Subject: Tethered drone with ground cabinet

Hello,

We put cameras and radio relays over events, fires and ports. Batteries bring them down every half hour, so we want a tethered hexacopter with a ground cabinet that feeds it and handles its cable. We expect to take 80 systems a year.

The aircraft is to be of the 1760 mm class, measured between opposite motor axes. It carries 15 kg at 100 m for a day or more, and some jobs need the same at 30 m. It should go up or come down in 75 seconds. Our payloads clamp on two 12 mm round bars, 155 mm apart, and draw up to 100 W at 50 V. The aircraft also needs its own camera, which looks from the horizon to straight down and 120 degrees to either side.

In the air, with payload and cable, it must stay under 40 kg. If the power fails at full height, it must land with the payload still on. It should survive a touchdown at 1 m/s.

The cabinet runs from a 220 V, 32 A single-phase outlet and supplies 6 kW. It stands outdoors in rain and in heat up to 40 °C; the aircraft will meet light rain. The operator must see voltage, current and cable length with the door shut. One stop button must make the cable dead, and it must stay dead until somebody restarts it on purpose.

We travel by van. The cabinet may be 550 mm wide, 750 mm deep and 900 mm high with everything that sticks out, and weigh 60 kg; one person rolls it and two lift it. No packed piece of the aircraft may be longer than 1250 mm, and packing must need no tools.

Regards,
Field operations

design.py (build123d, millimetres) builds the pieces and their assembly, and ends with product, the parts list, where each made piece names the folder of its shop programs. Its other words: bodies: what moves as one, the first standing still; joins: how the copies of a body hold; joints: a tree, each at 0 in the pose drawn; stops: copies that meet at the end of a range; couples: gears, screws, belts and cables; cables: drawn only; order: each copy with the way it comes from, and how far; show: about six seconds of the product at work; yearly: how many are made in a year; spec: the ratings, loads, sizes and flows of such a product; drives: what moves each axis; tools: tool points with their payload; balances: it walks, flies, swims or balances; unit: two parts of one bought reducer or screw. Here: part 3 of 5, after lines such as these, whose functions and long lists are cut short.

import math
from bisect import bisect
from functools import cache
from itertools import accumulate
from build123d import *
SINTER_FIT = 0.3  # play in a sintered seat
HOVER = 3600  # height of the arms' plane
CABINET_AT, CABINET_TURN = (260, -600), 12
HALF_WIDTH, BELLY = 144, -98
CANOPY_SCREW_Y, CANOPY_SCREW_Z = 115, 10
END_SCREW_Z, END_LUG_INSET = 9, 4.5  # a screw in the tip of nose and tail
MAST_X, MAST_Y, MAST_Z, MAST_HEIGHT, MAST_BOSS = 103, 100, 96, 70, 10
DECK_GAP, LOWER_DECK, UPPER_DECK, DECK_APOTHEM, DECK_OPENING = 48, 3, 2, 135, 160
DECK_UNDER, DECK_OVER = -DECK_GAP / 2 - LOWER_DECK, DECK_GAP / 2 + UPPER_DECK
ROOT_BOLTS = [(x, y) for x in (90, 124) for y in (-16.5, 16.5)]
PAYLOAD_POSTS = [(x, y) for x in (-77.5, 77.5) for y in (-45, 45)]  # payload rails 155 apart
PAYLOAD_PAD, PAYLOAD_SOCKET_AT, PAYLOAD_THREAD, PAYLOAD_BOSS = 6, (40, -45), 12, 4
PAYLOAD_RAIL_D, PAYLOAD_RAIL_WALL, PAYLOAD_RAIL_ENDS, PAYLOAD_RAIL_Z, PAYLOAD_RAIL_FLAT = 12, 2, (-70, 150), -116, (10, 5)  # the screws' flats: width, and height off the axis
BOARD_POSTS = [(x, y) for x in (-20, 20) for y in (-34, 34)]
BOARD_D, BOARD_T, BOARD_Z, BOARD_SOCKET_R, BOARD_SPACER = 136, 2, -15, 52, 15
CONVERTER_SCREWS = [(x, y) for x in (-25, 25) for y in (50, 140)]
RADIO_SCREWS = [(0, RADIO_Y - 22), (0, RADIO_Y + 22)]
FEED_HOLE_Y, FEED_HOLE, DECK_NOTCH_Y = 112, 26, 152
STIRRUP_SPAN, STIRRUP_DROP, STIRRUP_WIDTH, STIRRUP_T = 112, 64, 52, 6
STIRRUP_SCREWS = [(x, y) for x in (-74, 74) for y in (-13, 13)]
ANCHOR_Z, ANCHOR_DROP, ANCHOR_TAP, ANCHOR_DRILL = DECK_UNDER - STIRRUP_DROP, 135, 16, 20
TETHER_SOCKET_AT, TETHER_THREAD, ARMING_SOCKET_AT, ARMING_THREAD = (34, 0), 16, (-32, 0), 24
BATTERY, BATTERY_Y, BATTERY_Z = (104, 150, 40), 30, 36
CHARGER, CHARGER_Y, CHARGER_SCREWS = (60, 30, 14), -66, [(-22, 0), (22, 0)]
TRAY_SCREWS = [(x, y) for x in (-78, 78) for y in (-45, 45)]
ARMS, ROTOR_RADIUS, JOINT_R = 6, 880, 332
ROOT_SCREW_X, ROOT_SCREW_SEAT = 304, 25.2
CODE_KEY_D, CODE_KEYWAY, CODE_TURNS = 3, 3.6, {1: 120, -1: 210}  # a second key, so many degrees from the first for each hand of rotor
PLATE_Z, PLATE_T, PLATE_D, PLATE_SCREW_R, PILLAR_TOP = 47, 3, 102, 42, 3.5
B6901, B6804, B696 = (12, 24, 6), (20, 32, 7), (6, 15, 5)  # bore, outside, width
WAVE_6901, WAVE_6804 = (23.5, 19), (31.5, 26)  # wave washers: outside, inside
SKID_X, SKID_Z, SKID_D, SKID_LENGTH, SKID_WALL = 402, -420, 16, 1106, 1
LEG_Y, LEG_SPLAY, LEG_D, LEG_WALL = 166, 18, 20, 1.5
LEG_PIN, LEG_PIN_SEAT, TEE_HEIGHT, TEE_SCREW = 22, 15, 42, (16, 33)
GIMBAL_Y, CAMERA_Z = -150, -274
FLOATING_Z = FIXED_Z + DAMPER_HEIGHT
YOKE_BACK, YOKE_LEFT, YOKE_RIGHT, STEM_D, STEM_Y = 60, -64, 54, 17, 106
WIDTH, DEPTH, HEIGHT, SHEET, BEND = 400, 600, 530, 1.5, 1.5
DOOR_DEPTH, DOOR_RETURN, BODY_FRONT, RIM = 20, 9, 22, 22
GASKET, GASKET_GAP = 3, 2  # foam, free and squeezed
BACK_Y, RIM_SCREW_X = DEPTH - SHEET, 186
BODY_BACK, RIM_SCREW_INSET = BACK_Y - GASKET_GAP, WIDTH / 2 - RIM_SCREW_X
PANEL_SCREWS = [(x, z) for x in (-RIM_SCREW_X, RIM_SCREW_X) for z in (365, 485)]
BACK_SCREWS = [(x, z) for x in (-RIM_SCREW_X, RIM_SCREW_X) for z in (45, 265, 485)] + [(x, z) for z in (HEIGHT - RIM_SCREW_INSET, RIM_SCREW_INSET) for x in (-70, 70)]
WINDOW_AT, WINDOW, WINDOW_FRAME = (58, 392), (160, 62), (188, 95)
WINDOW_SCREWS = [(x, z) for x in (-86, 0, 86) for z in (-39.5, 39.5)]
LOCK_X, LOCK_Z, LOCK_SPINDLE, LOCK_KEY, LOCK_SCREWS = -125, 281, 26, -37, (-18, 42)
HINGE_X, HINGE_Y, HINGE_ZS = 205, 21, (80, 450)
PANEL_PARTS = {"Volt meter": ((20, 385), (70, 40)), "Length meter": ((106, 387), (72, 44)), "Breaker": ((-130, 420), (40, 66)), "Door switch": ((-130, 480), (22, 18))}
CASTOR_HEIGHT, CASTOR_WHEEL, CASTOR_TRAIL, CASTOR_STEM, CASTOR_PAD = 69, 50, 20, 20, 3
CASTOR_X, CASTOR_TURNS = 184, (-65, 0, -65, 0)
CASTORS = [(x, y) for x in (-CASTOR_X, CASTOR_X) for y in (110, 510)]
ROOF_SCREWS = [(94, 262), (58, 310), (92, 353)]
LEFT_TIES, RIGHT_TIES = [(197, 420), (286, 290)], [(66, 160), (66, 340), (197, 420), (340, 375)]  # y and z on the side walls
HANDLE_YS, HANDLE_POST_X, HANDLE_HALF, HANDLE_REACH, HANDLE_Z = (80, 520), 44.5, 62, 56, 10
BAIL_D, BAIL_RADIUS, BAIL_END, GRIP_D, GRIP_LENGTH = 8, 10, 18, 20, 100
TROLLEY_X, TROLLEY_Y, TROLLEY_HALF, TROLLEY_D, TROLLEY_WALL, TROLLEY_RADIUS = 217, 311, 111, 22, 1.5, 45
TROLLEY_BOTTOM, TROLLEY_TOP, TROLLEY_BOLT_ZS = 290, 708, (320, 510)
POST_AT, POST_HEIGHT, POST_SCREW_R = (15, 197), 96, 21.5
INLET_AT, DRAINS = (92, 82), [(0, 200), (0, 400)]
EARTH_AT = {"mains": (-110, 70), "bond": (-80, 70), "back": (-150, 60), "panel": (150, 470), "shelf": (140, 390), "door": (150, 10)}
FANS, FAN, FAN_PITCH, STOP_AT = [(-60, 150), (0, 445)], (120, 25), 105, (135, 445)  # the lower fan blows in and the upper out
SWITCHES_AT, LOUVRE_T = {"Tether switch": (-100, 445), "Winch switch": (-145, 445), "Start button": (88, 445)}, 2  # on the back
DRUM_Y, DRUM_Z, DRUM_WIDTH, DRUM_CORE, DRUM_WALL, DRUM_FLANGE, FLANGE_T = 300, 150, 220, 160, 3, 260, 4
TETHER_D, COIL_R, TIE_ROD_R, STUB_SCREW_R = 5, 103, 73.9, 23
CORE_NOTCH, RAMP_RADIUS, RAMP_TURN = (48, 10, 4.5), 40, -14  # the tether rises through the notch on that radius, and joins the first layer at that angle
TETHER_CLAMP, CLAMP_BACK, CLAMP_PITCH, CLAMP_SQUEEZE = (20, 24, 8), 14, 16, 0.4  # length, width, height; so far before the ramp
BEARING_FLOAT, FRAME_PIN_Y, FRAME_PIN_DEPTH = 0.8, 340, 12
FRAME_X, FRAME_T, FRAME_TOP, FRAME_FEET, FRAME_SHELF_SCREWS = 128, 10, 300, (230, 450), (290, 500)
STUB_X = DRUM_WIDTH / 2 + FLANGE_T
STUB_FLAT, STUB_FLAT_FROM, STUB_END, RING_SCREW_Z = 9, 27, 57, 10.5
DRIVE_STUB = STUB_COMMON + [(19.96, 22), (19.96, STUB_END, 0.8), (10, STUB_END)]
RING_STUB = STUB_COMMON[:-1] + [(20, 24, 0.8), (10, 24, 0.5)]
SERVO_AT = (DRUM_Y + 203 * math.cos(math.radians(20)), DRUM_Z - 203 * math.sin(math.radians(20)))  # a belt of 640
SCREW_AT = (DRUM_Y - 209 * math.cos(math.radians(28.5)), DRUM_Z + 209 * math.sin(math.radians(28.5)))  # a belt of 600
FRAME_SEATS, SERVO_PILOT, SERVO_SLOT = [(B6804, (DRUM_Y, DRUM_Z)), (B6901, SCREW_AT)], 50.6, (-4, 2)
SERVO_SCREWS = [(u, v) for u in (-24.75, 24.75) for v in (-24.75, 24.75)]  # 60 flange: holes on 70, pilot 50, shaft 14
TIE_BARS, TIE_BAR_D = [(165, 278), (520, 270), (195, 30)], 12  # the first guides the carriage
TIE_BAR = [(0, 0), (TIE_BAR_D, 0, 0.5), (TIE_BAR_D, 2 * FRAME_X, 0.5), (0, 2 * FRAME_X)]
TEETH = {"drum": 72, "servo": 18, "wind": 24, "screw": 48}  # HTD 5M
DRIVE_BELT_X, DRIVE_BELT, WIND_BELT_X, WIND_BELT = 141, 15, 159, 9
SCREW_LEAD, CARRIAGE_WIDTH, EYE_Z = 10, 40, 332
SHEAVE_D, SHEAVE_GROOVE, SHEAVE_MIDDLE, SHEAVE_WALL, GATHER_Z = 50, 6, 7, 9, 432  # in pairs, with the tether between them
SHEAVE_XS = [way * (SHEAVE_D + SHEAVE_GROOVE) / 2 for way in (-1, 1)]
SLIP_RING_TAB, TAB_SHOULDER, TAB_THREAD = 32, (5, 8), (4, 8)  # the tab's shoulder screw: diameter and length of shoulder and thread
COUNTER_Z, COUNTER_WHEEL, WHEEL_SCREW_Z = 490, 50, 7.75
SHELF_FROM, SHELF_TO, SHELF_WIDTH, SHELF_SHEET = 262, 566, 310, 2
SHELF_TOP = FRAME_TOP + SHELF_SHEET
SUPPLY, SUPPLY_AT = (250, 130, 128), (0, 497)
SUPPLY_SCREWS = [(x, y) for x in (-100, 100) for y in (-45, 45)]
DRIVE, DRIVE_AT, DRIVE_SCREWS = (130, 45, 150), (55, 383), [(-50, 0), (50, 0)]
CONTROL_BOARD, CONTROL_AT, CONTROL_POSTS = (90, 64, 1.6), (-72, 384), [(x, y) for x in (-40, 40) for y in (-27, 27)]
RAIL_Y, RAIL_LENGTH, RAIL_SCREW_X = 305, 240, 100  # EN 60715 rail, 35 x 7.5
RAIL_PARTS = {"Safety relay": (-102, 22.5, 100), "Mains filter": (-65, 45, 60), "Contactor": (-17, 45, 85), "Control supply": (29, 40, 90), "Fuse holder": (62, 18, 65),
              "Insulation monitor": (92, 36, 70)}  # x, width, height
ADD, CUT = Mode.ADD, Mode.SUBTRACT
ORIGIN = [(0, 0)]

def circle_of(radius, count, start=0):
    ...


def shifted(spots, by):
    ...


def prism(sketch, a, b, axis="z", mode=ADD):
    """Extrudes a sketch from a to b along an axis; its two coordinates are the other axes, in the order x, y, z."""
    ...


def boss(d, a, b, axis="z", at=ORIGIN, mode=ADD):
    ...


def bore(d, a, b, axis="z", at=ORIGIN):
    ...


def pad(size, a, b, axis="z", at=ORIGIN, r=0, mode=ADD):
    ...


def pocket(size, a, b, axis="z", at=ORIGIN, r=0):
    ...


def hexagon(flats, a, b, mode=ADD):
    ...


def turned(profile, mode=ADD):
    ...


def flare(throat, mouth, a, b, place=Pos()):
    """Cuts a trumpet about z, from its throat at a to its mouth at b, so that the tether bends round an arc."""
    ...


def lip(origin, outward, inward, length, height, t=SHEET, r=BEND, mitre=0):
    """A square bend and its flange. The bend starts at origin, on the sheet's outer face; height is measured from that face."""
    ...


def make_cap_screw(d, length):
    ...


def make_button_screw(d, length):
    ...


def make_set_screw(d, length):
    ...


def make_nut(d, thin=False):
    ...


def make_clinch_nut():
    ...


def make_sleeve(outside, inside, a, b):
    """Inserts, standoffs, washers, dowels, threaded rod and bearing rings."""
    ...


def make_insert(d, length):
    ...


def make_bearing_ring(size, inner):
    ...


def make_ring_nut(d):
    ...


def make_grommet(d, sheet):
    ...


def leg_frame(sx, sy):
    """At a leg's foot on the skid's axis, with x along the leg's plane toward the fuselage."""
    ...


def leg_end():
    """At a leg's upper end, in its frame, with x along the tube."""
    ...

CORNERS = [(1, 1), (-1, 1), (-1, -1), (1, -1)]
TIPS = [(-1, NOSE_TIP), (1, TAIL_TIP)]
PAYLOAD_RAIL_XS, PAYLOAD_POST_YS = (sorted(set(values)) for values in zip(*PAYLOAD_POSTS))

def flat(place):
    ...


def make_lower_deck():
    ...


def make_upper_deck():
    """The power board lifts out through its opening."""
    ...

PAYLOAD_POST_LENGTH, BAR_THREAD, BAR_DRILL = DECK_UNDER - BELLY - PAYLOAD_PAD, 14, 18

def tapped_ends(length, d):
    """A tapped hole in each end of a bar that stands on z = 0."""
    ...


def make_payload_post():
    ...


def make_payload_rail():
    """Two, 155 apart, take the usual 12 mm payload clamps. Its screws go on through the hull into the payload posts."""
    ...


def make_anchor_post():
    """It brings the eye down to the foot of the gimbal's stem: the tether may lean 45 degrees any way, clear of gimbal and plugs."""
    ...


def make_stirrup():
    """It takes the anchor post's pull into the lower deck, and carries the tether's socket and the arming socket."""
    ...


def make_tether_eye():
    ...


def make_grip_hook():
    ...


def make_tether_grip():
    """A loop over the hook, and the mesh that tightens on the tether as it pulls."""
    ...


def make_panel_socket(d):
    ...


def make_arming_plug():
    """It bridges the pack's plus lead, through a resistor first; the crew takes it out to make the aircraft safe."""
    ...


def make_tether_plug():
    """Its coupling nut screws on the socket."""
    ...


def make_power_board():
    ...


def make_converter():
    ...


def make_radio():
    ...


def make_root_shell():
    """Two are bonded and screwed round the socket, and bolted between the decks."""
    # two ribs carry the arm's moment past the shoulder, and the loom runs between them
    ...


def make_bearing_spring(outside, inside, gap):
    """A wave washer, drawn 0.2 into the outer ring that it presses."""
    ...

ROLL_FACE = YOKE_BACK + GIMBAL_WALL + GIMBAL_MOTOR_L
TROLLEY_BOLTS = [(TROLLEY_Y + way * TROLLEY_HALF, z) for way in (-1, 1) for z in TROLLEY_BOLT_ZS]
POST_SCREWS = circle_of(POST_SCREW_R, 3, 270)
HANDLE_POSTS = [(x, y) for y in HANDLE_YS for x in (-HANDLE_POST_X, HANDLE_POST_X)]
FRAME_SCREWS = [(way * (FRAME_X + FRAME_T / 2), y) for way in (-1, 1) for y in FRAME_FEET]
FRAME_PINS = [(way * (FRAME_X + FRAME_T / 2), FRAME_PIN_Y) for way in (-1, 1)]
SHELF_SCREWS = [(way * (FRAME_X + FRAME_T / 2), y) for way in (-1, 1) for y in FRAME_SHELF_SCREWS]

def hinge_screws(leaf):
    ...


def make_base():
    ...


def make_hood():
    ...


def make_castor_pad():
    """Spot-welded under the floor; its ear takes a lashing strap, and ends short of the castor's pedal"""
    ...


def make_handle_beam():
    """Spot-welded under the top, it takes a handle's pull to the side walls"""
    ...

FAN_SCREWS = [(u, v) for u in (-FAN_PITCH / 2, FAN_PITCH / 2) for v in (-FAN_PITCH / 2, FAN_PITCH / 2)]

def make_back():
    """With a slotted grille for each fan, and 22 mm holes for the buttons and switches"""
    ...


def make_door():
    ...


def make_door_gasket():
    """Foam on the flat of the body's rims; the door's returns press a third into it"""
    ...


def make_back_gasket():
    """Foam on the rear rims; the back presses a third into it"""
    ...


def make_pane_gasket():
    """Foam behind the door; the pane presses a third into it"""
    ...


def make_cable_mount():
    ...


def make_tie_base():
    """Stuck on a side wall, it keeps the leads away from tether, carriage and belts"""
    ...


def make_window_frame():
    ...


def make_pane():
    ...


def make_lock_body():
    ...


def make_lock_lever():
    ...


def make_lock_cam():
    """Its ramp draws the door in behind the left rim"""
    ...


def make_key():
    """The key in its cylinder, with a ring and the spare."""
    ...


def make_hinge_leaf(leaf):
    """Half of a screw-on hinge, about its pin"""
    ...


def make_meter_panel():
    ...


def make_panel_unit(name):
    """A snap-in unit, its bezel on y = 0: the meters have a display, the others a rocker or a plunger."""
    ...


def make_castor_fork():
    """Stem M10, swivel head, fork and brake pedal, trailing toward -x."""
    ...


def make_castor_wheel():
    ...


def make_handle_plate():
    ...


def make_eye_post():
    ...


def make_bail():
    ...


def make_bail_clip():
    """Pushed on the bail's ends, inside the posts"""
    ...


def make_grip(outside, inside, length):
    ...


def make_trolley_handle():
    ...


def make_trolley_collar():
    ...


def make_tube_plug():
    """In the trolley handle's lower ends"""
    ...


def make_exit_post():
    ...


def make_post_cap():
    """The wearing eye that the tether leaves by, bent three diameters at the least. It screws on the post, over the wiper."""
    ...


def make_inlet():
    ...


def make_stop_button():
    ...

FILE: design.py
@cache
def make_selector(button=False):
    with BuildPart() as switch:
        turned([(0, -42), (22, -42), (22, 0), (29, 0), (29, 10, 1), (0, 10)])
        boss(22, 10, 12) if button else pad((7, 26), 10, 24, r=3)
    return switch.part


@cache
def make_louvre():
    """It keeps the rain out of a fan's grille"""
    with BuildPart() as louvre:
        pad((122, 122), 0, LOUVRE_T, "y", r=6)
        pad((96, 114), 0, 14, "y")
        pocket((92, 112), 0, 14, "y", [(0, -1)])
        pocket((92, 4), LOUVRE_T, 14, "y", [(0, -57)])
        with BuildSketch() as slats:
            for z in range(-42, 57, 14):
                Polygon((0, z), (14, z - 14), (14, z - 12), (0, z + 2), align=None)
        prism(slats.sketch, -47, 47, "x")
        bore(4.5, 0, LOUVRE_T, "y", FAN_SCREWS)
    return louvre.part


@cache
def make_fan():
    size, deep = FAN
    with BuildPart() as fan:
        pad((size, size), 0, deep, r=6)
        bore(size - 5, 0, deep)
        boss(44, 0, deep - 2)
        with BuildSketch():
            with PolarLocations(39, 4, start_angle=45):
                Rectangle(40, 4)
        extrude(amount=3)
        with Locations(Pos(0, 0, 13)):
            with PolarLocations(37, 7):
                Box(34, 22, 1.5, rotation=(40, 0, 0))
        bore(4, 0, deep, at=FAN_SCREWS)
    return fan.part


# ================================================================ winch
def frame_plate(seat_face, deeper=0):
    """A side of the winch, drawn in the cabinet's y and z; its bearing seats open to the face z = seat_face."""
    way = 1 if seat_face == 0 else -1
    with BuildPart() as plate:
        with BuildSketch() as outline:
            Polygon((175, SHEET), (545, SHEET), (545, FRAME_TOP), (135, FRAME_TOP), (88, 265), (88, 228), (175, 120), align=None)
            fillet(outline.vertices(), 8)
            for size, at in (((230, 70), (365, 240)), ((170, 66), (320, 58)), ((150, 44), (440, 158)), ((56, 90), (226, 150))):
                with Locations(at):
                    RectangleRounded(*size, 15, mode=CUT)
        extrude(amount=FRAME_T)
        for (_, outside, width), at in FRAME_SEATS:
            bore(outside, seat_face, seat_face + way * (width + deeper), at=[at])
            bore(outside - 4, 0, FRAME_T, at=[at])
        bore(6.6, 0, FRAME_T, at=TIE_BARS)
        bore(4.97, SHEET, SHEET + FRAME_PIN_DEPTH + 1, "y", [(FRAME_PIN_Y, FRAME_T / 2)])
        for z, up, ys in ((SHEET, 1, FRAME_FEET), (FRAME_TOP, -1, FRAME_SHELF_SCREWS)):
            bore(5, z, z + up * BAR_THREAD, "y", [(y, FRAME_T / 2) for y in ys])
            bore(4.2, z, z + up * BAR_DRILL, "y", [(y, FRAME_T / 2) for y in ys])
    return plate.part


def make_drive_frame():
    """The servo slides in its slots: in to slip the belt on, and out to tighten it."""
    with BuildPart() as plate:
        add(frame_plate(0))
        with BuildSketch():
            for d, spots in ((SERVO_PILOT, ORIGIN), (5.5, SERVO_SCREWS)):
                with Locations(*shifted(spots, (SERVO_AT[0] + sum(SERVO_SLOT) / 2, SERVO_AT[1]))):
                    SlotCenterToCenter(SERVO_SLOT[1] - SERVO_SLOT[0], d)
        extrude(amount=FRAME_T, mode=CUT)
    return plate.part


def make_ring_frame():
    """Its bearings float, each on a wave washer that holds the shaft against the drive frame."""
    with BuildPart() as plate:
        add(frame_plate(FRAME_T, BEARING_FLOAT))
        bore(4, 0, FRAME_T, at=[(DRUM_Y, DRUM_Z + SLIP_RING_TAB)])
    return plate.part


@cache
def make_tie_bar():
    with BuildPart() as bar:
        turned(TIE_BAR)
        tapped_ends(2 * FRAME_X, 6)
    return bar.part


TIE_RODS, STUB_SCREWS = circle_of(TIE_ROD_R, 3, 60), circle_of(STUB_SCREW_R, 4, 45)


def make_drum_core():
    with BuildPart() as core:
        boss(DRUM_CORE, -DRUM_WIDTH / 2, DRUM_WIDTH / 2)
        bore(DRUM_CORE - 2 * DRUM_WALL, -DRUM_WIDTH / 2, DRUM_WIDTH / 2)
        width, depth, r = CORE_NOTCH
        pocket((width, 2 * depth), 0, DRUM_CORE, "x", [(0, -DRUM_WIDTH / 2)], r)
    return core.part


RAMP_AT = circle_of((DRUM_CORE + TETHER_D) / 2 - RAMP_RADIUS, 1, RAMP_TURN)[0]
CLAMP_SEAT = Pos(*RAMP_AT, 0) * Rot(0, 0, RAMP_TURN) * Pos(-CLAMP_BACK, RAMP_RADIUS, 0)  # x along the tether
CLAMP_SCREWS = [(0, -CLAMP_PITCH / 2), (0, CLAMP_PITCH / 2)]


def make_tether_clamp():
    """It grips the tether's inner end on the flange, so that no pull reaches the slip ring. Its screws are tightened from outside the drum"""
    length, _, high = TETHER_CLAMP
    with BuildPart() as clamp:
        pad(TETHER_CLAMP, 0, high, r=3)
        with BuildSketch() as groove:
            SlotCenterToCenter(TETHER_D - 2 * CLAMP_SQUEEZE, TETHER_D, rotation=90)
        prism(groove.sketch, -length / 2, length / 2, "x", CUT)
        bore(4, 0, high, at=CLAMP_SCREWS)
    return clamp.part


def make_core_bush():
    """The ramp over which the tether rises from inside the core into the first layer; five turns always stay on the drum, and take the pull."""
    (width, depth, corner), end, inside = CORE_NOTCH, -DRUM_WIDTH / 2, DRUM_CORE / 2 - DRUM_WALL - 0.1
    with BuildPart() as bush:
        pad((width - SINTER_FIT, 2 * depth - SINTER_FIT), inside - 14, DRUM_CORE / 2, "x", [(0, end)], corner)
        boss(DRUM_CORE - SINTER_FIT, end, end + depth, mode=Mode.INTERSECT)
        with BuildSketch() as flange:
            Circle(inside)
            with Locations((inside - 7, 0)):
                Rectangle(20, width + 8, mode=Mode.INTERSECT)
        prism(flange.sketch, end, end + depth + 6)
        with BuildSketch() as way:
            with Locations(RAMP_AT):
                Circle(DRUM_CORE / 2)
                Circle(RAMP_RADIUS - TETHER_D / 2 - 0.3, mode=CUT)
        prism(way.sketch, end, end + TETHER_D + 0.6, mode=CUT)
    return bush.part


def make_coil_sensor():
    """Bonded inside the core, under the innermost layer."""
    r = DRUM_CORE / 2 - DRUM_WALL - 0.05
    with BuildPart() as sensor:
        pad((10, 5), -10, 10, at=[(0, r - 2)])
        boss(2 * r, -10, 10, mode=Mode.INTERSECT)
    return sensor.part


@cache
def make_drum_flange():
    with BuildPart() as flange:
        boss(DRUM_FLANGE, 0, FLANGE_T)
        for d, spots in ((30.1, ORIGIN), (5.5, STUB_SCREWS), (6.4, TIE_RODS), (36, circle_of(54, 3)), (4.5, [flat(CLAMP_SEAT * Pos(*spot)) for spot in CLAMP_SCREWS])):
            bore(d, 0, FLANGE_T, at=spots)
    return flange.part


def make_drive_stub():
    with BuildPart() as stub:
        turned(DRIVE_STUB)
        bore(5, 0, 7, at=STUB_SCREWS)
        pocket((20, 2), STUB_FLAT_FROM, STUB_END, at=[(0, STUB_FLAT + 1)])
    return stub.part


def make_ring_stub():
    with BuildPart() as stub:
        turned(RING_STUB)
        bore(5, 0, 7, at=STUB_SCREWS)
        bore(4, -12, 0, "y", [(0, RING_SCREW_Z)])
    return stub.part


def make_tether_coil():
    turns = DRUM_WIDTH // TETHER_D
    ridges = [(2 * COIL_R - dip, -DRUM_WIDTH / 2 + (k + part) * TETHER_D) for k in range(turns) for dip, part in ((3, 0), (0, 0.3), (0, 0.7))]
    with BuildPart() as coil:
        turned([(DRUM_CORE, -DRUM_WIDTH / 2), *ridges, (2 * COIL_R - 3, DRUM_WIDTH / 2), (DRUM_CORE, DRUM_WIDTH / 2)])
    return coil.part


def pulley_radius(name):
    return TEETH[name] * 5 / (2 * math.pi) - 0.57


def make_pulley(name, shaft, belt):
    """HTD 5M, with a set screw toward +y that bears on the shaft's flat. Only the small pulley of a pair has flanges, so the belt slips off the other."""
    r = pulley_radius(name)
    with BuildPart() as pulley:
        boss(2 * r, -1, belt + 2)
        bore(3, -1, belt + 2, at=circle_of(r - 0.6, TEETH[name], 90))
        if r < 25:
            boss(2 * r + 5, -1, 0)
            boss(2 * r + 5, belt + 1, belt + 2)
        bore(shaft, -1, belt + 2)
        bore(5, 0, r, "y", [(0, (belt + 1) / 2)])
        if r > 50:
            bore(22, -1, belt + 2, at=circle_of(34, 6))
    return pulley.part


def make_belt(near, far, far_at, width):
    """Round the drum's pulley and another."""
    span, turn = math.dist(far_at, (DRUM_Y, DRUM_Z)), math.atan2(far_at[1] - DRUM_Z, far_at[0] - DRUM_Y)
    lean = math.acos((pulley_radius(near) - pulley_radius(far)) / span)
    with BuildPart() as belt:
        for grow, mode in ((1.8, ADD), (0, CUT)):
            with BuildSketch():
                with BuildLine():
                    ends = [[Vector(*at) + Vector(math.cos(turn + a), math.sin(turn + a)) * (pulley_radius(name) + grow) for a in (lean, middle, -lean)]
                            for name, at, middle in ((near, (DRUM_Y, DRUM_Z), math.pi), (far, far_at, 0))]
                    for arc in ends:
                        ThreePointArc(*arc)
                    Line(ends[0][0], ends[1][0])
                    Line(ends[0][2], ends[1][2])
                make_face()
            extrude(amount=width, dir=(0, 0, 1), mode=mode)
    return belt.part


def make_servo_case():
    with BuildPart() as case:
        pad((60, 60), -122, 0, r=7)
        boss(54, -146, -122)
        boss(50, 0, 3)
        pad((18, 10), -84, -64, at=[(0, 35)], r=2)
        bore(14.1, -60, 3)
        bore(5, -10, 0, at=SERVO_SCREWS)
    return case.part


def make_servo_shaft():
    with BuildPart() as shaft:
        turned([(0, -59.9), (14, -59.9), (14, 30, 0.6), (0, 30)])
        pocket((14, 2), 12, 30, at=[(0, 7)])
    return shaft.part


def make_reversing_screw():
    end, journal = WIND_BELT_X + WIND_BELT + 3, FRAME_X + B6901[2]
    with BuildPart() as screw:
        turned([(0, -journal), (12, -journal, 0.5), (12, -FRAME_X), (15.5, -FRAME_X), (15.5, 1 - FRAME_X), (20, 1 - FRAME_X), (20, FRAME_X - 1), (15.5, FRAME_X - 1), (15.5, FRAME_X), (12, FRAME_X), (12, end, 0.5), (0, end)])
        pocket((12, 2), WIND_BELT_X - 2, end, at=[(0, 6)])
    return screw.part


def make_pawl_nut():
    with BuildPart() as nut:
        turned([(20.1, -16), (36, -16, 0.5), (36, 16, 0.5), (20.1, 16)])
        bore(4, -18, -11, "x")
    return nut.part


EYE_AT = (POST_AT[1] - SCREW_AT[0], EYE_Z - SCREW_AT[1])


def make_carriage():
    """About the reversing screw: it rides on the guide bar, and lays the tether between two sheaves, which pass over the frames."""
    bar, half = (TIE_BARS[0][0] - SCREW_AT[0], TIE_BARS[0][1] - SCREW_AT[1]), CARRIAGE_WIDTH / 2
    face, back = EYE_AT[0] - SHEAVE_MIDDLE, EYE_AT[0] - SHEAVE_MIDDLE - SHEAVE_WALL
    with BuildPart() as carriage:
        boss(46, -half, half)
        boss(24, -half, half, at=[bar])
        with BuildSketch() as web:
            Polygon((0, -10), (bar[0] + 8, bar[1] - 12), (face, bar[1] + 10), (face, EYE_AT[1]), (back, EYE_AT[1]), (bar[0] - 12, bar[1] + 10), (0, 16), align=None)
        prism(web.sketch, -14, 14)
        pad((24, 2 * SHEAVE_XS[1] + 20), back, face, "x", [(EYE_AT[1], 0)], r=8)
        boss(10, -24, -15, "x")
        bore(36 + SINTER_FIT, -16, half)
        bore(22, -half, half)
        bore(TIE_BAR_D + 0.5, -half, half, at=[bar])
        bore(4.4, -24, 0, "x")
        bore(6 + SINTER_FIT, back, face, "x", [(EYE_AT[1], x) for x in SHEAVE_XS])
    return carriage.part


@cache
def make_sheave():
    r = (SHEAVE_D + SHEAVE_GROOVE) / 2
    with BuildPart() as sheave:
        turned([(8.1, 2), (2 * r - 0.4, 2, 0.5), (2 * r - 0.4, 2 * SHEAVE_MIDDLE - 2, 0.5), (8.1, 2 * SHEAVE_MIDDLE - 2)])
        with Locations((0, 0, SHEAVE_MIDDLE)):
            Torus(r, SHEAVE_GROOVE / 2, mode=CUT)
    return sheave.part


@cache
def make_sheave_axle():
    top = 2 * SHEAVE_MIDDLE
    with BuildPart() as axle:
        turned([(0, -18), (6, -18, 0.7), (6, 0), (14, 0), (14, 1.9), (8, 1.9), (8, top - 1.9), (14, top - 1.9), (14, top, 0.5), (0, top)])
        hexagon(4, top - 4, top, CUT)
    return axle.part


def make_slip_ring_case():
    """It rides on the drum's floating end; its slotted tab slides on a shoulder screw, which only keeps it from turning."""
    with BuildPart() as case:
        turned([(12.1, 3), (44, 3, 1), (44, 37, 1), (0, 37), (0, 30), (16.1, 30), (16.1, 26), (12.1, 26)])
        pad((12, 18), 3, 5, at=[(0, SLIP_RING_TAB - 3)], r=3)
        with BuildSketch() as slot:
            with Locations((0, SLIP_RING_TAB)):
                SlotCenterToCenter(1, TAB_SHOULDER[0] + 0.1, rotation=90)
        prism(slot.sketch, 3, 5, mode=CUT)
    return case.part


def make_tab_screw():
    (shoulder, length), (d, thread) = TAB_SHOULDER, TAB_THREAD
    with BuildPart() as screw:
        turned([(0, -thread), (d, -thread, 0.12 * d), (d, 0), (shoulder, 0), (shoulder, length), (9, length), (9, length + 4, 0.4), (0, length + 4)])
        hexagon(2.5, length + 1.5, length + 4, CUT)
    return screw.part


def make_slip_ring_rotor():
    with BuildPart() as rotor:
        turned([(0, -17), (9.95, -17, 0.5), (9.95, 0), (16, 0), (16, 2.9), (12, 2.9), (12, 26.1), (16, 26.1), (16, 29.9), (0, 29.9)])
    return rotor.part


COUNTER_R = (COUNTER_WHEEL + TETHER_D) / 2
COUNTER_SCREWS = circle_of(14, 3, 90)

def make_guide_block():
    """Under the exit post: two sheaves gather the tether from the carriage, over the drum's middle. From there it wraps the measuring wheel, and runs straight up the post."""
    top, axle, low = HEIGHT - SHEET - COUNTER_Z, (-COUNTER_R, 0), GATHER_Z - COUNTER_Z
    sheaves, back = [(x - POST_AT[0], low) for x in SHEAVE_XS], SHEAVE_MIDDLE + SHEAVE_WALL
    with BuildPart() as block:
        boss(58, top - 10, top)
        with BuildSketch() as wall:
            Polygon((23, top), (-23, top), (sheaves[0][0] - 10, 14), (sheaves[0][0] - 10, low - 10), (23, low - 10), align=None)
        prism(wall.sketch, back - 5, back, "y")
        boss(18, SHEAVE_MIDDLE, back, "y", sheaves)
        pad((4, 9), low + 14, top, at=[(12, back + 4)])
        boss(15.6, top, top + SHEET - 0.1)
        flare(9, 16, top, top - 10)
        bore(9, top, top + SHEET)
        bore(5, top - 9, top, at=POST_SCREWS)
        bore(20 + SINTER_FIT, back - 5, back, "y", [axle])
        bore(3.4, back - 5, back, "y", shifted(COUNTER_SCREWS, axle))
        bore(6 + SINTER_FIT, SHEAVE_MIDDLE, back, "y", sheaves)
    return block.part


def make_encoder_case():
    with BuildPart() as case:
        turned([(6.1, -4), (20, -4), (20, 0), (38, 0), (38, 34, 1), (0, 34), (0, 20), (6.1, 20)])
        bore(3, 0, 7, at=COUNTER_SCREWS)
    return case.part


def make_encoder_shaft():
    with BuildPart() as shaft:
        boss(6, -22, 19.9)
        pocket((1, 6), -22, -5, at=[(3, 0)])
    return shaft.part


def make_measuring_wheel():
    with BuildPart() as wheel:
        turned([(6, -5), (COUNTER_WHEEL, -5, 0.8), (COUNTER_WHEEL, 5, 0.8), (16, 5), (16, 10.5), (6, 10.5)])
        bore(3, 0, 8, "x", [(0, WHEEL_SCREW_Z)])
    return wheel.part


# ================================================================ ground supply
RAIL_SCREWS = [(-RAIL_SCREW_X, RAIL_Y), (RAIL_SCREW_X, RAIL_Y)]
SHELF_HOLE = (60, 419)


def make_shelf():
    t = SHELF_SHEET
    with BuildPart() as shelf:
        pad((SHELF_WIDTH, SHELF_TO - SHELF_FROM), 0, t, at=[(0, (SHELF_FROM + SHELF_TO) / 2)])
        for y, out in ((SHELF_FROM, -1), (SHELF_TO, 1)):
            lip((0, y, 0), (0, out, 0), (0, 0, 1), SHELF_WIDTH, 18, t, t)
        for d, spots in ((20, [SHELF_HOLE]), (5, [EARTH_AT["shelf"]]), (5.5, SHELF_SCREWS), (4.5, shifted(SUPPLY_SCREWS, SUPPLY_AT) + shifted(DRIVE_SCREWS, DRIVE_AT) + RAIL_SCREWS), (4.2, shifted(CONTROL_POSTS, CONTROL_AT))):
            bore(d, 0, t, at=spots)
    return shelf.part


def make_supply():
    w, l, h = SUPPLY
    with BuildPart() as unit:
        pad(SUPPLY, 0, h, r=2)
        pocket((4, l - 30), h - 2, h, at=[(x, 0) for x in range(-100, 101, 10)])
        bore(60, w / 2 - 3, w / 2, "x", [(-30, h / 2)])
        bore(4, 0, 8, at=SUPPLY_SCREWS)
    return unit.part


def make_servo_drive():
    w, l, h = DRIVE
    with BuildPart() as unit:
        pad(DRIVE, 0, h, r=2)
        pocket((4, 8), 10, h, at=[(x, l / 2 - 4) for x in range(-56, 57, 8)])
        bore(4, 0, 8, at=DRIVE_SCREWS)
    return unit.part


def make_control_board():
    with BuildPart() as board:
        pad(CONTROL_BOARD, 0, CONTROL_BOARD[2])
        bore(3.2, 0, CONTROL_BOARD[2], at=CONTROL_POSTS)
    return board.part


def make_rail():
    with BuildPart() as rail:
        pad((RAIL_LENGTH, 27), 0, 7.5)
        pad((RAIL_LENGTH, 35), 6.5, 7.5)
        pocket((RAIL_LENGTH, 25), 1, 7.5)
        bore(4.5, 0, 1, at=shifted(RAIL_SCREWS, (0, -RAIL_Y)))
    return rail.part


def make_rail_unit(name):
    """A case that clips over the rail's two lips."""
    _, w, h = RAIL_PARTS[name]
    with BuildPart() as unit:
        pad((w, 72), 4, h - 18)
        pad((w, 45), h - 18, h)
        pocket((w, 35.1), 6.5, 7.5)
        pocket((w, 31), 4, 7.5)
        bore(5, h - 22, h - 18, at=[(x, y) for x in (-w / 4, w / 4) for y in (-29, 29)])
    return unit.part


# ================================================================ places
UP, DOWN, RIGHT, LEFT, REAR, FRONT = (0, 0, 1), (0, 0, -1), (1, 0, 0), (-1, 0, 0), (0, 1, 0), (0, -1, 0)
SIX = range(ARMS)


def facing(frames, way, level, spots=ORIGIN):
    """Places on the plane at that level, with z pointing one way: for each frame, one at each spot."""
    k = [abs(v) for v in way].index(1)
    return [frame * Plane((*spot[:k], level, *spot[k:]), z_dir=way).location for frame in (frames if isinstance(frames, list) else [frames]) for spot in spots]


AIR = Pos(0, 0, HOVER)
ARM = [AIR * Rot(0, 0, 360 / ARMS * k) for k in SIX]
HANDS = [1 if k % 2 == 0 else -1 for k in SIX]
JOINT = [arm * Pos(JOINT_R, 0, 0) * Rot(0, 90, 0) * Rot(0, 0, 90) for arm in ARM]  # z outward, y up
CODE_KEYS = [joint * Rot(0, 0, CODE_TURNS[hand]) for joint, hand in zip(JOINT, HANDS)]
SHELLS = [arm * Rot(turn, 0, 0) for arm in ARM for turn in (180, 0)]
POD = [arm * Pos(ROTOR_RADIUS, 0, 0) for arm in ARM]
MOTOR = [pod * Pos(0, 0, PLATE_Z + PLATE_T) for pod in POD]
LEG = [AIR * leg_frame(*corner) for corner in CORNERS]
LEG_PINS = [leg * leg_end() * Pos(-LEG_PIN, 0, 0) for leg in LEG]
TEE = [AIR * Pos(sx * SKID_X, sy * LEG_Y, SKID_Z) * Rot(0, 0, -90 * sy) for sx, sy in CORNERS]
SKID = [AIR * Pos(way * SKID_X, 0, SKID_Z) * Rot(90, 0, 0) for way in (1, -1)]
MASTS = [AIR * Pos(way * MAST_X, MAST_Y, MAST_Z) for way in (1, -1)]
CANOPY_SCREWS = [AIR * Rot(0, 0, turn) * Pos(HALF_WIDTH, y, CANOPY_SCREW_Z) * Rot(0, 90, 0) for turn in (0, 180) for y in (-CANOPY_SCREW_Y, CANOPY_SCREW_Y)]
ENDS = [facing(AIR, (0, way, 0), tip, [(0, END_SCREW_Z)])[0] for way, tip in TIPS]
ANCHOR = AIR * Pos(0, 0, ANCHOR_Z)
EYE = ANCHOR * Pos(0, 0, -ANCHOR_DROP)
TRAY_FRONT = AIR * Pos(0, CHARGER_Y, BATTERY_Z)
GIMBAL = AIR * Pos(0, GIMBAL_Y, 0)
LENS = GIMBAL * Pos(0, 0, CAMERA_Z)
PAN, ROLL, TILT = GIMBAL * Pos(0, 0, FLOATING_Z) * Rot(0, 180, 0), LENS * Pos(0, ROLL_FACE, 0) * Rot(90, 0, 0), LENS * Plane.YZ.offset(YOKE_LEFT).location

CAB = Pos(*CABINET_AT, CASTOR_HEIGHT + CASTOR_PAD) * Rot(0, 0, CABINET_TURN)
WINCH = CAB * Plane.YZ.location
DRUM, SCREW, SERVO = WINCH * Pos(DRUM_Y, DRUM_Z, 0), WINCH * Pos(*SCREW_AT, 0), WINCH * Pos(*SERVO_AT, FRAME_X)
RING_END = DRUM * Pos(0, 0, -STUB_X) * Rot(180, 0, 0)
CLAMP = DRUM * Pos(0, 0, -DRUM_WIDTH / 2) * CLAMP_SEAT
SLIP_RING = DRUM * Pos(0, 0, -FRAME_X - FRAME_T) * Rot(0, 180, 0)
PULLEYS = {"drum": (DRUM * Pos(0, 0, DRIVE_BELT_X), 20, DRIVE_BELT), "servo": (SERVO * Pos(0, 0, DRIVE_BELT_X - FRAME_X), 14, DRIVE_BELT),
           "wind": (DRUM * Pos(0, 0, WIND_BELT_X), 20, WIND_BELT), "screw": (SCREW * Pos(0, 0, WIND_BELT_X), 12, WIND_BELT)}  # place, shaft, belt
GUIDE = CAB * Pos(*POST_AT, COUNTER_Z)
ENCODER = GUIDE * Plane((-COUNTER_R, SHEAVE_MIDDLE + SHEAVE_WALL, 0), x_dir=LEFT, z_dir=REAR).location
SHEAVES = [place for way, z in ((REAR, EYE_Z), (FRONT, GATHER_Z)) for place in facing(CAB, way, POST_AT[1] - way[1] * SHEAVE_MIDDLE, [(x, z) for x in SHEAVE_XS])]
MEASURING_WHEEL = ENCODER * Pos(0, 0, -16)
HANDLES = [CAB * Pos(0, y, HEIGHT) * Rot(0, 0, turn) for y, turn in zip(HANDLE_YS, (0, 180))]
FORKS = [CAB * Pos(*at, -CASTOR_PAD) * Rot(0, 0, turn) for at, turn in zip(CASTORS, CASTOR_TURNS)]
WHEELS = [fork * Pos(-CASTOR_TRAIL, 0, CASTOR_WHEEL / 2 - CASTOR_HEIGHT) * Rot(90, 0, 0) for fork in FORKS]
HINGES = [CAB * Pos(HINGE_X, HINGE_Y, z) for z in HINGE_ZS]
LOCK = CAB * Pos(LOCK_X, 0, LOCK_Z)
LATCH = LOCK * Pos(0, 0, LOCK_SPINDLE)
WINDOW_PLACE = CAB * Pos(WINDOW_AT[0], 0, WINDOW_AT[1])
PANEL = {name: CAB * Pos(at[0], BODY_FRONT - SHEET, at[1]) for name, (at, _) in PANEL_PARTS.items()}
RAIL = {name: CAB * Pos(x, RAIL_Y, SHELF_TOP) for name, (x, _, _) in RAIL_PARTS.items()}
FAN_PLACES = [CAB * Pos(x, BACK_Y, z) * Rot(90, 0, 0) for x, z in FANS]
STUDS = {name: facing(CAB, way, level, [EARTH_AT[name]])[0]
         for name, way, level in (("mains", UP, 0), ("bond", UP, 0), ("back", FRONT, DEPTH), ("panel", REAR, BODY_FRONT - SHEET), ("shelf", UP, FRAME_TOP), ("door", UP, 0))}


def pulley(name):
    place, shaft, belt = PULLEYS[name]
    return place * make_pulley(name, shaft, belt)


def set_screw_place(name, length):
    """Its tip bears on the shaft's flat, which is 1 deep."""
    place, shaft, belt = PULLEYS[name]
    return facing(place, REAR, shaft / 2 - 1 + length, [(0, (belt + 1) / 2)])[0]


def copies(piece, places):
    return [place * piece for place in places]


if __name__ == "__main__":
    assembly = Compound(children=[
        CAB * make_base(),  # Base-1
        CAB * make_hood(),  # Hood-1
        *copies(make_clinch_nut(), facing(CAB, REAR, BODY_FRONT + SHEET, PANEL_SCREWS) + facing(CAB, FRONT, BODY_BACK - SHEET, BACK_SCREWS)),  # Rim nut
        *copies(make_sleeve(5, 0, 0, 12), STUDS.values()),  # Earth stud
        *copies(make_nut(5), [stud * Pos(0, 0, SHELF_SHEET if name == "shelf" else SHEET) for name, stud in STUDS.items()]),  # Earth nut
        *copies(make_handle_beam(), [CAB * Pos(0, y, HEIGHT - SHEET) * Rot(180, 0, 0) for y in HANDLE_YS]),  # Handle beam
        *copies(make_castor_pad(), [CAB * Pos(x, y, -CASTOR_PAD) * Rot(0, 0, 180 * (x < 0)) for x, y in CASTORS]),  # Castor pad
        *copies(make_castor_fork(), FORKS),  # Castor fork
        *copies(make_castor_wheel(), WHEELS),  # Castor wheel
        *copies(make_nut(10), facing(CAB, UP, SHEET, CASTORS)),  # Castor nut
        *copies(make_handle_plate(), HANDLES),  # Handle plate
        *copies(make_eye_post(), [handle * Pos(way * HANDLE_POST_X, 0, SHEET) for handle in HANDLES for way in (-1, 1)]),  # Eye post
        *copies(make_nut(6), facing(CAB, DOWN, HEIGHT - 2 * SHEET, HANDLE_POSTS)),  # Handle nut
        *copies(make_bail(), [handle * Pos(0, 0, HANDLE_Z) for handle in HANDLES]),  # Bail
        *copies(make_bail_clip(), [facing(handle, way, -way[0] * (HANDLE_POST_X - 7.2), [(0, HANDLE_Z)])[0] for handle in HANDLES for way in (RIGHT, LEFT)]),  # Bail clip
        *copies(make_grip(GRIP_D, BAIL_D - 0.2, GRIP_LENGTH), facing(HANDLES, RIGHT, 0, [(-HANDLE_REACH, HANDLE_Z)])),  # Handle grip
        CAB * Pos(TROLLEY_X, TROLLEY_Y, 0) * make_trolley_handle(),  # Trolley handle-1
        CAB * Pos(TROLLEY_X, TROLLEY_Y, TROLLEY_TOP) * Rot(90, 0, 0) * make_grip(27, TROLLEY_D - 0.4, 130),  # Trolley grip-1
        *copies(make_trolley_collar(), [CAB * Pos(TROLLEY_X, *at) for at in TROLLEY_BOLTS]),  # Trolley collar
        *copies(make_tube_plug(), facing(CAB, UP, TROLLEY_BOTTOM, [(TROLLEY_X, TROLLEY_Y + way * TROLLEY_HALF) for way in (-1, 1)])),  # Tube plug
        *copies(make_button_screw(6, 45), facing(CAB, RIGHT, TROLLEY_X + 14.5, TROLLEY_BOLTS)),  # Trolley bolt
        *copies(make_nut(6), facing(CAB, LEFT, WIDTH / 2 - SHEET, TROLLEY_BOLTS)),  # Trolley nut
        CAB * Pos(*POST_AT, HEIGHT) * make_exit_post(),  # Exit post-1
        CAB * Pos(*POST_AT, HEIGHT + POST_HEIGHT) * make_post_cap(),  # Post cap-1
        CAB * Pos(*POST_AT, HEIGHT + POST_HEIGHT) * make_sleeve(20, TETHER_D, 0, 2),  # Wiper-1
        *copies(make_button_screw(3, 6), facing(CAB, UP, HEIGHT, ROOF_SCREWS)),  # Roof screw
        *copies(make_cable_mount(), facing(CAB, DOWN, HEIGHT - SHEET, ROOF_SCREWS)),  # Cable mount
        *copies(make_tie_base(), facing(CAB, RIGHT, SHEET - WIDTH / 2, LEFT_TIES) + facing(CAB, LEFT, WIDTH / 2 - SHEET, RIGHT_TIES)),  # Tie base
        *copies(make_button_screw(4, 16), facing(CAB, UP, HEIGHT + 6, shifted(POST_SCREWS, POST_AT))),  # Post screw
        GUIDE * make_guide_block(),  # Guide block-1
        *copies(make_insert(4, 8), facing(CAB, UP, HEIGHT - SHEET, shifted(POST_SCREWS, POST_AT))),  # Guide insert
        ENCODER * make_encoder_case(),  # Encoder case-1
        ENCODER * make_encoder_shaft(),  # Encoder shaft-1
        MEASURING_WHEEL * make_measuring_wheel(),  # Measuring wheel-1
        *copies(make_set_screw(3, 5), facing(MEASURING_WHEEL, RIGHT, 7.5, [(0, WHEEL_SCREW_Z)])),  # Wheel screw
        *copies(make_button_screw(3, 10), facing(ENCODER, DOWN, -5, COUNTER_SCREWS)),  # Encoder screw
        *copies(make_sheave(), SHEAVES),  # Sheave
        *copies(make_sheave_axle(), SHEAVES),  # Sheave axle
        *copies(make_nut(6), facing(SHEAVES, DOWN, -SHEAVE_WALL)),  # Sheave nut
        *copies(make_inlet(), facing(CAB, LEFT, -WIDTH / 2, [INLET_AT])),  # Mains inlet
        *copies(make_ring_nut(32), facing(CAB, RIGHT, SHEET - WIDTH / 2, [INLET_AT])),  # Inlet nut
        CAB * Pos(0, BODY_BACK, 0) * make_back_gasket(),  # Back gasket-1
        CAB * Pos(0, BACK_Y, 0) * make_back(),  # Back-1
        *copies(make_button_screw(4, 10), facing(CAB, REAR, DEPTH, BACK_SCREWS)),  # Back screw
        *copies(make_fan(), FAN_PLACES),  # Fan
        *copies(make_louvre(), [CAB * Pos(x, DEPTH, z) for x, z in FANS]),  # Louvre
        *copies(make_button_screw(4, 12), facing(FAN_PLACES, DOWN, -SHEET - LOUVRE_T, FAN_SCREWS)),  # Fan screw
        *copies(make_stop_button(), facing(CAB, REAR, DEPTH, [STOP_AT])),  # Stop button
        *copies(make_ring_nut(22), facing(CAB, FRONT, BACK_Y, [STOP_AT])),  # Stop nut
        *copies(make_selector(), facing(CAB, REAR, DEPTH, [SWITCHES_AT["Tether switch"]])),  # Tether switch
        *copies(make_selector(), facing(CAB, REAR, DEPTH, [SWITCHES_AT["Winch switch"]])),  # Winch switch
        *copies(make_selector(True), facing(CAB, REAR, DEPTH, [SWITCHES_AT["Start button"]])),  # Start button
        *copies(make_ring_nut(22), facing(CAB, FRONT, BACK_Y, SWITCHES_AT.values())),  # Switch nut
        CAB * Pos(0, BODY_FRONT, 0) * make_meter_panel(),  # Meter panel-1
        *copies(make_button_screw(4, 8), facing(CAB, FRONT, BODY_FRONT - SHEET, PANEL_SCREWS)),  # Panel screw
        PANEL["Volt meter"] * make_panel_unit("Volt meter"),  # Volt meter-1
        PANEL["Length meter"] * make_panel_unit("Length meter"),  # Length meter-1
        PANEL["Breaker"] * make_panel_unit("Breaker"),  # Breaker-1
        PANEL["Door switch"] * make_panel_unit("Door switch"),  # Door switch-1
        CAB * Pos(0, BODY_FRONT, 0) * make_door_gasket(),  # Door gasket-1
        CAB * make_door(),  # Door-1
        WINDOW_PLACE * make_window_frame(),  # Window frame-1
        WINDOW_PLACE * Pos(0, SHEET, 0) * make_pane_gasket(),  # Pane gasket-1
        WINDOW_PLACE * Pos(0, SHEET + GASKET_GAP, 0) * make_pane(),  # Pane-1
        *copies(make_button_screw(3, 16), facing(WINDOW_PLACE, FRONT, -SHEET, WINDOW_SCREWS)),  # Window screw
        *copies(make_nut(3), facing(WINDOW_PLACE, REAR, SHEET + GASKET_GAP + 3, WINDOW_SCREWS)),  # Window nut
        LOCK * make_lock_body(),  # Lock body-1
        LATCH * make_lock_lever(),  # Lock lever-1
        LATCH * Pos(0, BODY_FRONT + SHEET, 0) * make_lock_cam(),  # Lock cam-1
        *copies(make_button_screw(5, 8), facing(LATCH, REAR, BODY_FRONT + SHEET + 3)),  # Cam screw
        *copies(make_button_screw(4, 6), facing(LOCK, REAR, SHEET, [(0, z) for z in LOCK_SCREWS])),  # Lock screw
        LOCK * Pos(0, 0, LOCK_KEY) * make_key(),  # Key-1
        *copies(make_hinge_leaf("body"), HINGES),  # Body leaf
        *copies(make_hinge_leaf("door"), HINGES),  # Door leaf
        *copies(make_button_screw(4, 6), facing(CAB, RIGHT, WIDTH / 2 + 2, hinge_screws("door") + hinge_screws("body"))),  # Hinge screw
        *copies(make_clinch_nut(), facing(CAB, LEFT, WIDTH / 2 - SHEET, hinge_screws("door") + hinge_screws("body"))),  # Hinge nut

        WINCH * Pos(0, 0, FRAME_X) * make_drive_frame(),  # Drive frame-1
        WINCH * Pos(0, 0, -FRAME_X - FRAME_T) * make_ring_frame(),  # Ring frame-1
        *copies(make_button_screw(5, 12), facing(CAB, DOWN, 0, FRAME_SCREWS)),  # Frame screw
        *copies(make_sleeve(5, 0, 0, 16), facing(CAB, DOWN, SHEET + FRAME_PIN_DEPTH, FRAME_PINS)),  # Frame pin
        *copies(make_tie_bar(), facing(WINCH, UP, -FRAME_X, TIE_BARS)),  # Tie bar
        *copies(make_button_screw(6, 20), facing(WINCH, UP, FRAME_X + FRAME_T, TIE_BARS) + facing(WINCH, DOWN, -FRAME_X - FRAME_T, TIE_BARS)),  # Tie bar screw
        DRUM * make_drum_core(),  # Drum core-1
        DRUM * make_core_bush(),  # Core bush-1
        DRUM * make_coil_sensor(),  # Coil sensor-1
        *copies(make_drum_flange(), [DRUM * Pos(0, 0, z) for z in (DRUM_WIDTH / 2, -STUB_X)]),  # Drum flange
        DRUM * Pos(0, 0, STUB_X) * make_drive_stub(),  # Drive stub-1
        RING_END * make_ring_stub(),  # Ring stub-1
        *copies(make_cap_screw(5, 10), facing(DRUM, DOWN, DRUM_WIDTH / 2, STUB_SCREWS) + facing(DRUM, UP, -DRUM_WIDTH / 2, STUB_SCREWS)),  # Stub screw
        CLAMP * make_tether_clamp(),  # Tether clamp-1
        *copies(make_button_screw(4, 12), facing(CLAMP, DOWN, -FLANGE_T, CLAMP_SCREWS)),  # Clamp screw
        *copies(make_sleeve(6, 0, -245, 0), facing(DRUM, UP, 245 / 2, TIE_RODS)),  # Tie rod
        *copies(make_nut(6), facing(DRUM, UP, STUB_X, TIE_RODS) + facing(DRUM, DOWN, -STUB_X, TIE_RODS)),  # Drum nut
        DRUM * make_tether_coil(),  # Tether coil-1
        *copies(make_bearing_ring(B6804, True), facing(DRUM, UP, FRAME_X) + facing(DRUM, DOWN, -FRAME_X)),  # Drum bearing inner
        *copies(make_bearing_ring(B6804, False), facing(DRUM, UP, FRAME_X) + facing(DRUM, DOWN, -FRAME_X)),  # Drum bearing outer
        DRUM * Pos(0, 0, -FRAME_X - B6804[2] - BEARING_FLOAT) * make_bearing_spring(*WAVE_6804, BEARING_FLOAT),  # Drum spring-1
        SCREW * make_reversing_screw(),  # Reversing screw-1
        SCREW * make_pawl_nut(),  # Pawl nut-1
        SCREW * make_carriage(),  # Carriage-1
        *copies(make_cap_screw(4, 12), facing(SCREW, LEFT, -24)),  # Carriage screw
        *copies(make_bearing_ring(B6901, True), facing(SCREW, UP, FRAME_X) + facing(SCREW, DOWN, -FRAME_X)),  # Screw bearing inner
        *copies(make_bearing_ring(B6901, False), facing(SCREW, UP, FRAME_X) + facing(SCREW, DOWN, -FRAME_X)),  # Screw bearing outer
        SCREW * Pos(0, 0, -FRAME_X - B6901[2] - BEARING_FLOAT) * make_bearing_spring(*WAVE_6901, BEARING_FLOAT),  # Screw spring-1
        SERVO * make_servo_case(),  # Servo case-1
        SERVO * make_servo_shaft(),  # Servo shaft-1
        *copies(make_button_screw(5, 16), facing(SERVO, UP, FRAME_T, SERVO_SCREWS)),  # Servo screw
        pulley("drum"),  # Drum pulley-1
        pulley("servo"),  # Servo pulley-1
        pulley("wind"),  # Wind pulley-1
        pulley("screw"),  # Screw pulley-1
        *copies(make_set_screw(5, 6), [set_screw_place(name, 6) for name in ("drum", "wind", "screw")]),  # Set screw
        set_screw_place("servo", 5) * make_set_screw(5, 5),  # Servo set screw-1
        WINCH * Pos(0, 0, DRIVE_BELT_X + 0.5) * make_belt("drum", "servo", SERVO_AT, DRIVE_BELT),  # Drive belt-1
        WINCH * Pos(0, 0, WIND_BELT_X + 0.5) * make_belt("wind", "screw", SCREW_AT, WIND_BELT),  # Wind belt-1
        SLIP_RING * make_slip_ring_case(),  # Slip ring case-1
        SLIP_RING * make_slip_ring_rotor(),  # Slip ring rotor-1
        *copies(make_set_screw(4, 6), facing(RING_END, FRONT, -6 - 9.95 / 2, [(0, RING_SCREW_Z)])),  # Slip ring screw
        SLIP_RING * Pos(0, SLIP_RING_TAB) * make_tab_screw(),  # Tab screw-1
        CAB * Pos(0, 0, FRAME_TOP) * make_shelf(),  # Shelf-1
        CAB * Pos(*SHELF_HOLE, FRAME_TOP) * make_grommet(20, SHELF_SHEET),  # Grommet-1
        *copies(make_button_screw(5, 12), facing(CAB, UP, SHELF_TOP, SHELF_SCREWS)),  # Shelf screw
        CAB * Pos(*SUPPLY_AT, SHELF_TOP) * make_supply(),  # Tether supply-1
        CAB * Pos(*DRIVE_AT, SHELF_TOP) * make_servo_drive(),  # Servo drive-1
        *copies(make_button_screw(4, 8), facing(CAB, DOWN, FRAME_TOP, shifted(SUPPLY_SCREWS, SUPPLY_AT) + shifted(DRIVE_SCREWS, DRIVE_AT))),  # Unit screw
        *copies(make_sleeve(4.2, 3, 0, 12), facing(CAB, UP, FRAME_TOP, shifted(CONTROL_POSTS, CONTROL_AT))),  # Control standoff
        CAB * Pos(*CONTROL_AT, FRAME_TOP + 12) * make_control_board(),  # Control board-1
        *copies(make_button_screw(3, 8), facing(CAB, UP, FRAME_TOP + 12 + CONTROL_BOARD[2], shifted(CONTROL_POSTS, CONTROL_AT))),  # Control screw
        CAB * Pos(0, RAIL_Y, SHELF_TOP) * make_rail(),  # Rail-1
        *copies(make_button_screw(4, 10), facing(CAB, UP, SHELF_TOP + 1, RAIL_SCREWS)),  # Rail screw
        *copies(make_nut(4), facing(CAB, DOWN, FRAME_TOP, RAIL_SCREWS)),  # Rail nut
        RAIL["Mains filter"] * make_rail_unit("Mains filter"),  # Mains filter-1
        RAIL["Contactor"] * make_rail_unit("Contactor"),  # Contactor-1
        RAIL["Control supply"] * make_rail_unit("Control supply"),  # Control supply-1
        RAIL["Fuse holder"] * make_rail_unit("Fuse holder"),  # Fuse holder-1
        RAIL["Safety relay"] * make_rail_unit("Safety relay"),  # Safety relay-1
        RAIL["Insulation monitor"] * make_rail_unit("Insulation monitor"),  # Insulation monitor-1

        AIR * make_lower_deck(),  # Lower deck-1
        AIR * make_upper_deck(),  # Upper deck-1
        *copies(make_clinch_nut(), facing(AIR, UP, -DECK_GAP / 2, STIRRUP_SCREWS + CONVERTER_SCREWS) + facing(AIR, DOWN, DECK_GAP / 2, TRAY_SCREWS)),  # Deck nut
        *copies(make_root_shell(), SHELLS),  # Root shell
        *copies(make_button_screw(4, 6), facing(SHELLS, UP, ROOT_SCREW_SEAT, [(ROOT_SCREW_X, 0)])),  # Root screw
        *copies(make_cap_screw(4, 60), facing(ARM, UP, DECK_OVER, ROOT_BOLTS)),  # Root bolt
        *copies(make_nut(4), facing(ARM, DOWN, DECK_UNDER, ROOT_BOLTS)),  # Root nut
        *copies(make_payload_post(), facing(AIR, UP, BELLY + PAYLOAD_PAD, PAYLOAD_POSTS)),  # Payload post
        *copies(make_button_screw(5, 12), facing(AIR, UP, -DECK_GAP / 2, PAYLOAD_POSTS)),  # Post top screw
        *copies(make_payload_rail(), [AIR * Plane((x, 0, PAYLOAD_RAIL_Z), x_dir=REAR, z_dir=DOWN).location for x in PAYLOAD_RAIL_XS]),  # Payload rail
        *copies(make_button_screw(5, 40), facing(AIR, DOWN, PAYLOAD_RAIL_Z - PAYLOAD_RAIL_FLAT[1], PAYLOAD_POSTS)),  # Hull screw
        *copies(make_panel_socket(PAYLOAD_THREAD), facing(AIR, DOWN, BELLY, [PAYLOAD_SOCKET_AT])),  # Payload socket
        *copies(make_ring_nut(PAYLOAD_THREAD), facing(AIR, UP, BELLY + PAYLOAD_BOSS, [PAYLOAD_SOCKET_AT])),  # Payload nut
        AIR * Pos(0, FEED_HOLE_Y, DECK_UNDER) * make_grommet(FEED_HOLE, LOWER_DECK),  # Deck grommet-1
        ANCHOR * make_stirrup(),  # Stirrup-1
        *copies(make_cap_screw(4, 12), facing(AIR, DOWN, DECK_UNDER - STIRRUP_T, STIRRUP_SCREWS)),  # Stirrup screw
        EYE * make_anchor_post(),  # Anchor post-1
        ANCHOR * Pos(0, 0, STIRRUP_T) * make_cap_screw(8, 20),  # Anchor screw-1
        EYE * make_tether_eye(),  # Tether eye-1
        EYE * make_grip_hook(),  # Grip hook-1
        EYE * make_tether_grip(),  # Tether grip-1

        *copies(make_panel_socket(TETHER_THREAD), facing(ANCHOR, DOWN, 0, [TETHER_SOCKET_AT])),  # Tether socket
        *copies(make_ring_nut(TETHER_THREAD), facing(ANCHOR, UP, STIRRUP_T, [TETHER_SOCKET_AT])),  # Tether nut
        *copies(make_tether_plug(), facing(ANCHOR, DOWN, 0, [TETHER_SOCKET_AT])),  # Tether plug
        *copies(make_panel_socket(ARMING_THREAD), facing(ANCHOR, DOWN, 0, [ARMING_SOCKET_AT])),  # Arming socket
        *copies(make_ring_nut(ARMING_THREAD), facing(ANCHOR, UP, STIRRUP_T, [ARMING_SOCKET_AT])),  # Arming nut
        *copies(make_arming_plug(), facing(ANCHOR, DOWN, 0, [ARMING_SOCKET_AT])),  # Arming plug
        AIR * Pos(0, 0, DECK_UNDER) * make_converter(),  # Converter-1
        *copies(make_cap_screw(4, 16), facing(AIR, DOWN, DECK_UNDER - 10, CONVERTER_SCREWS)),  # Converter screw
        AIR * Pos(0, 0, DECK_UNDER) * make_radio(),  # Radio-1
        *copies(make_button_screw(3, 8), facing(AIR, UP, -DECK_GAP / 2, RADIO_SCREWS)),  # Radio screw
        *copies(make_sleeve(4.2, 3, 0, 12), facing(AIR, UP, DECK_UNDER, BOARD_POSTS)),  # Board standoff
        AIR * Pos(0, 0, BOARD_Z) * make_power_board(),  # Power board-1
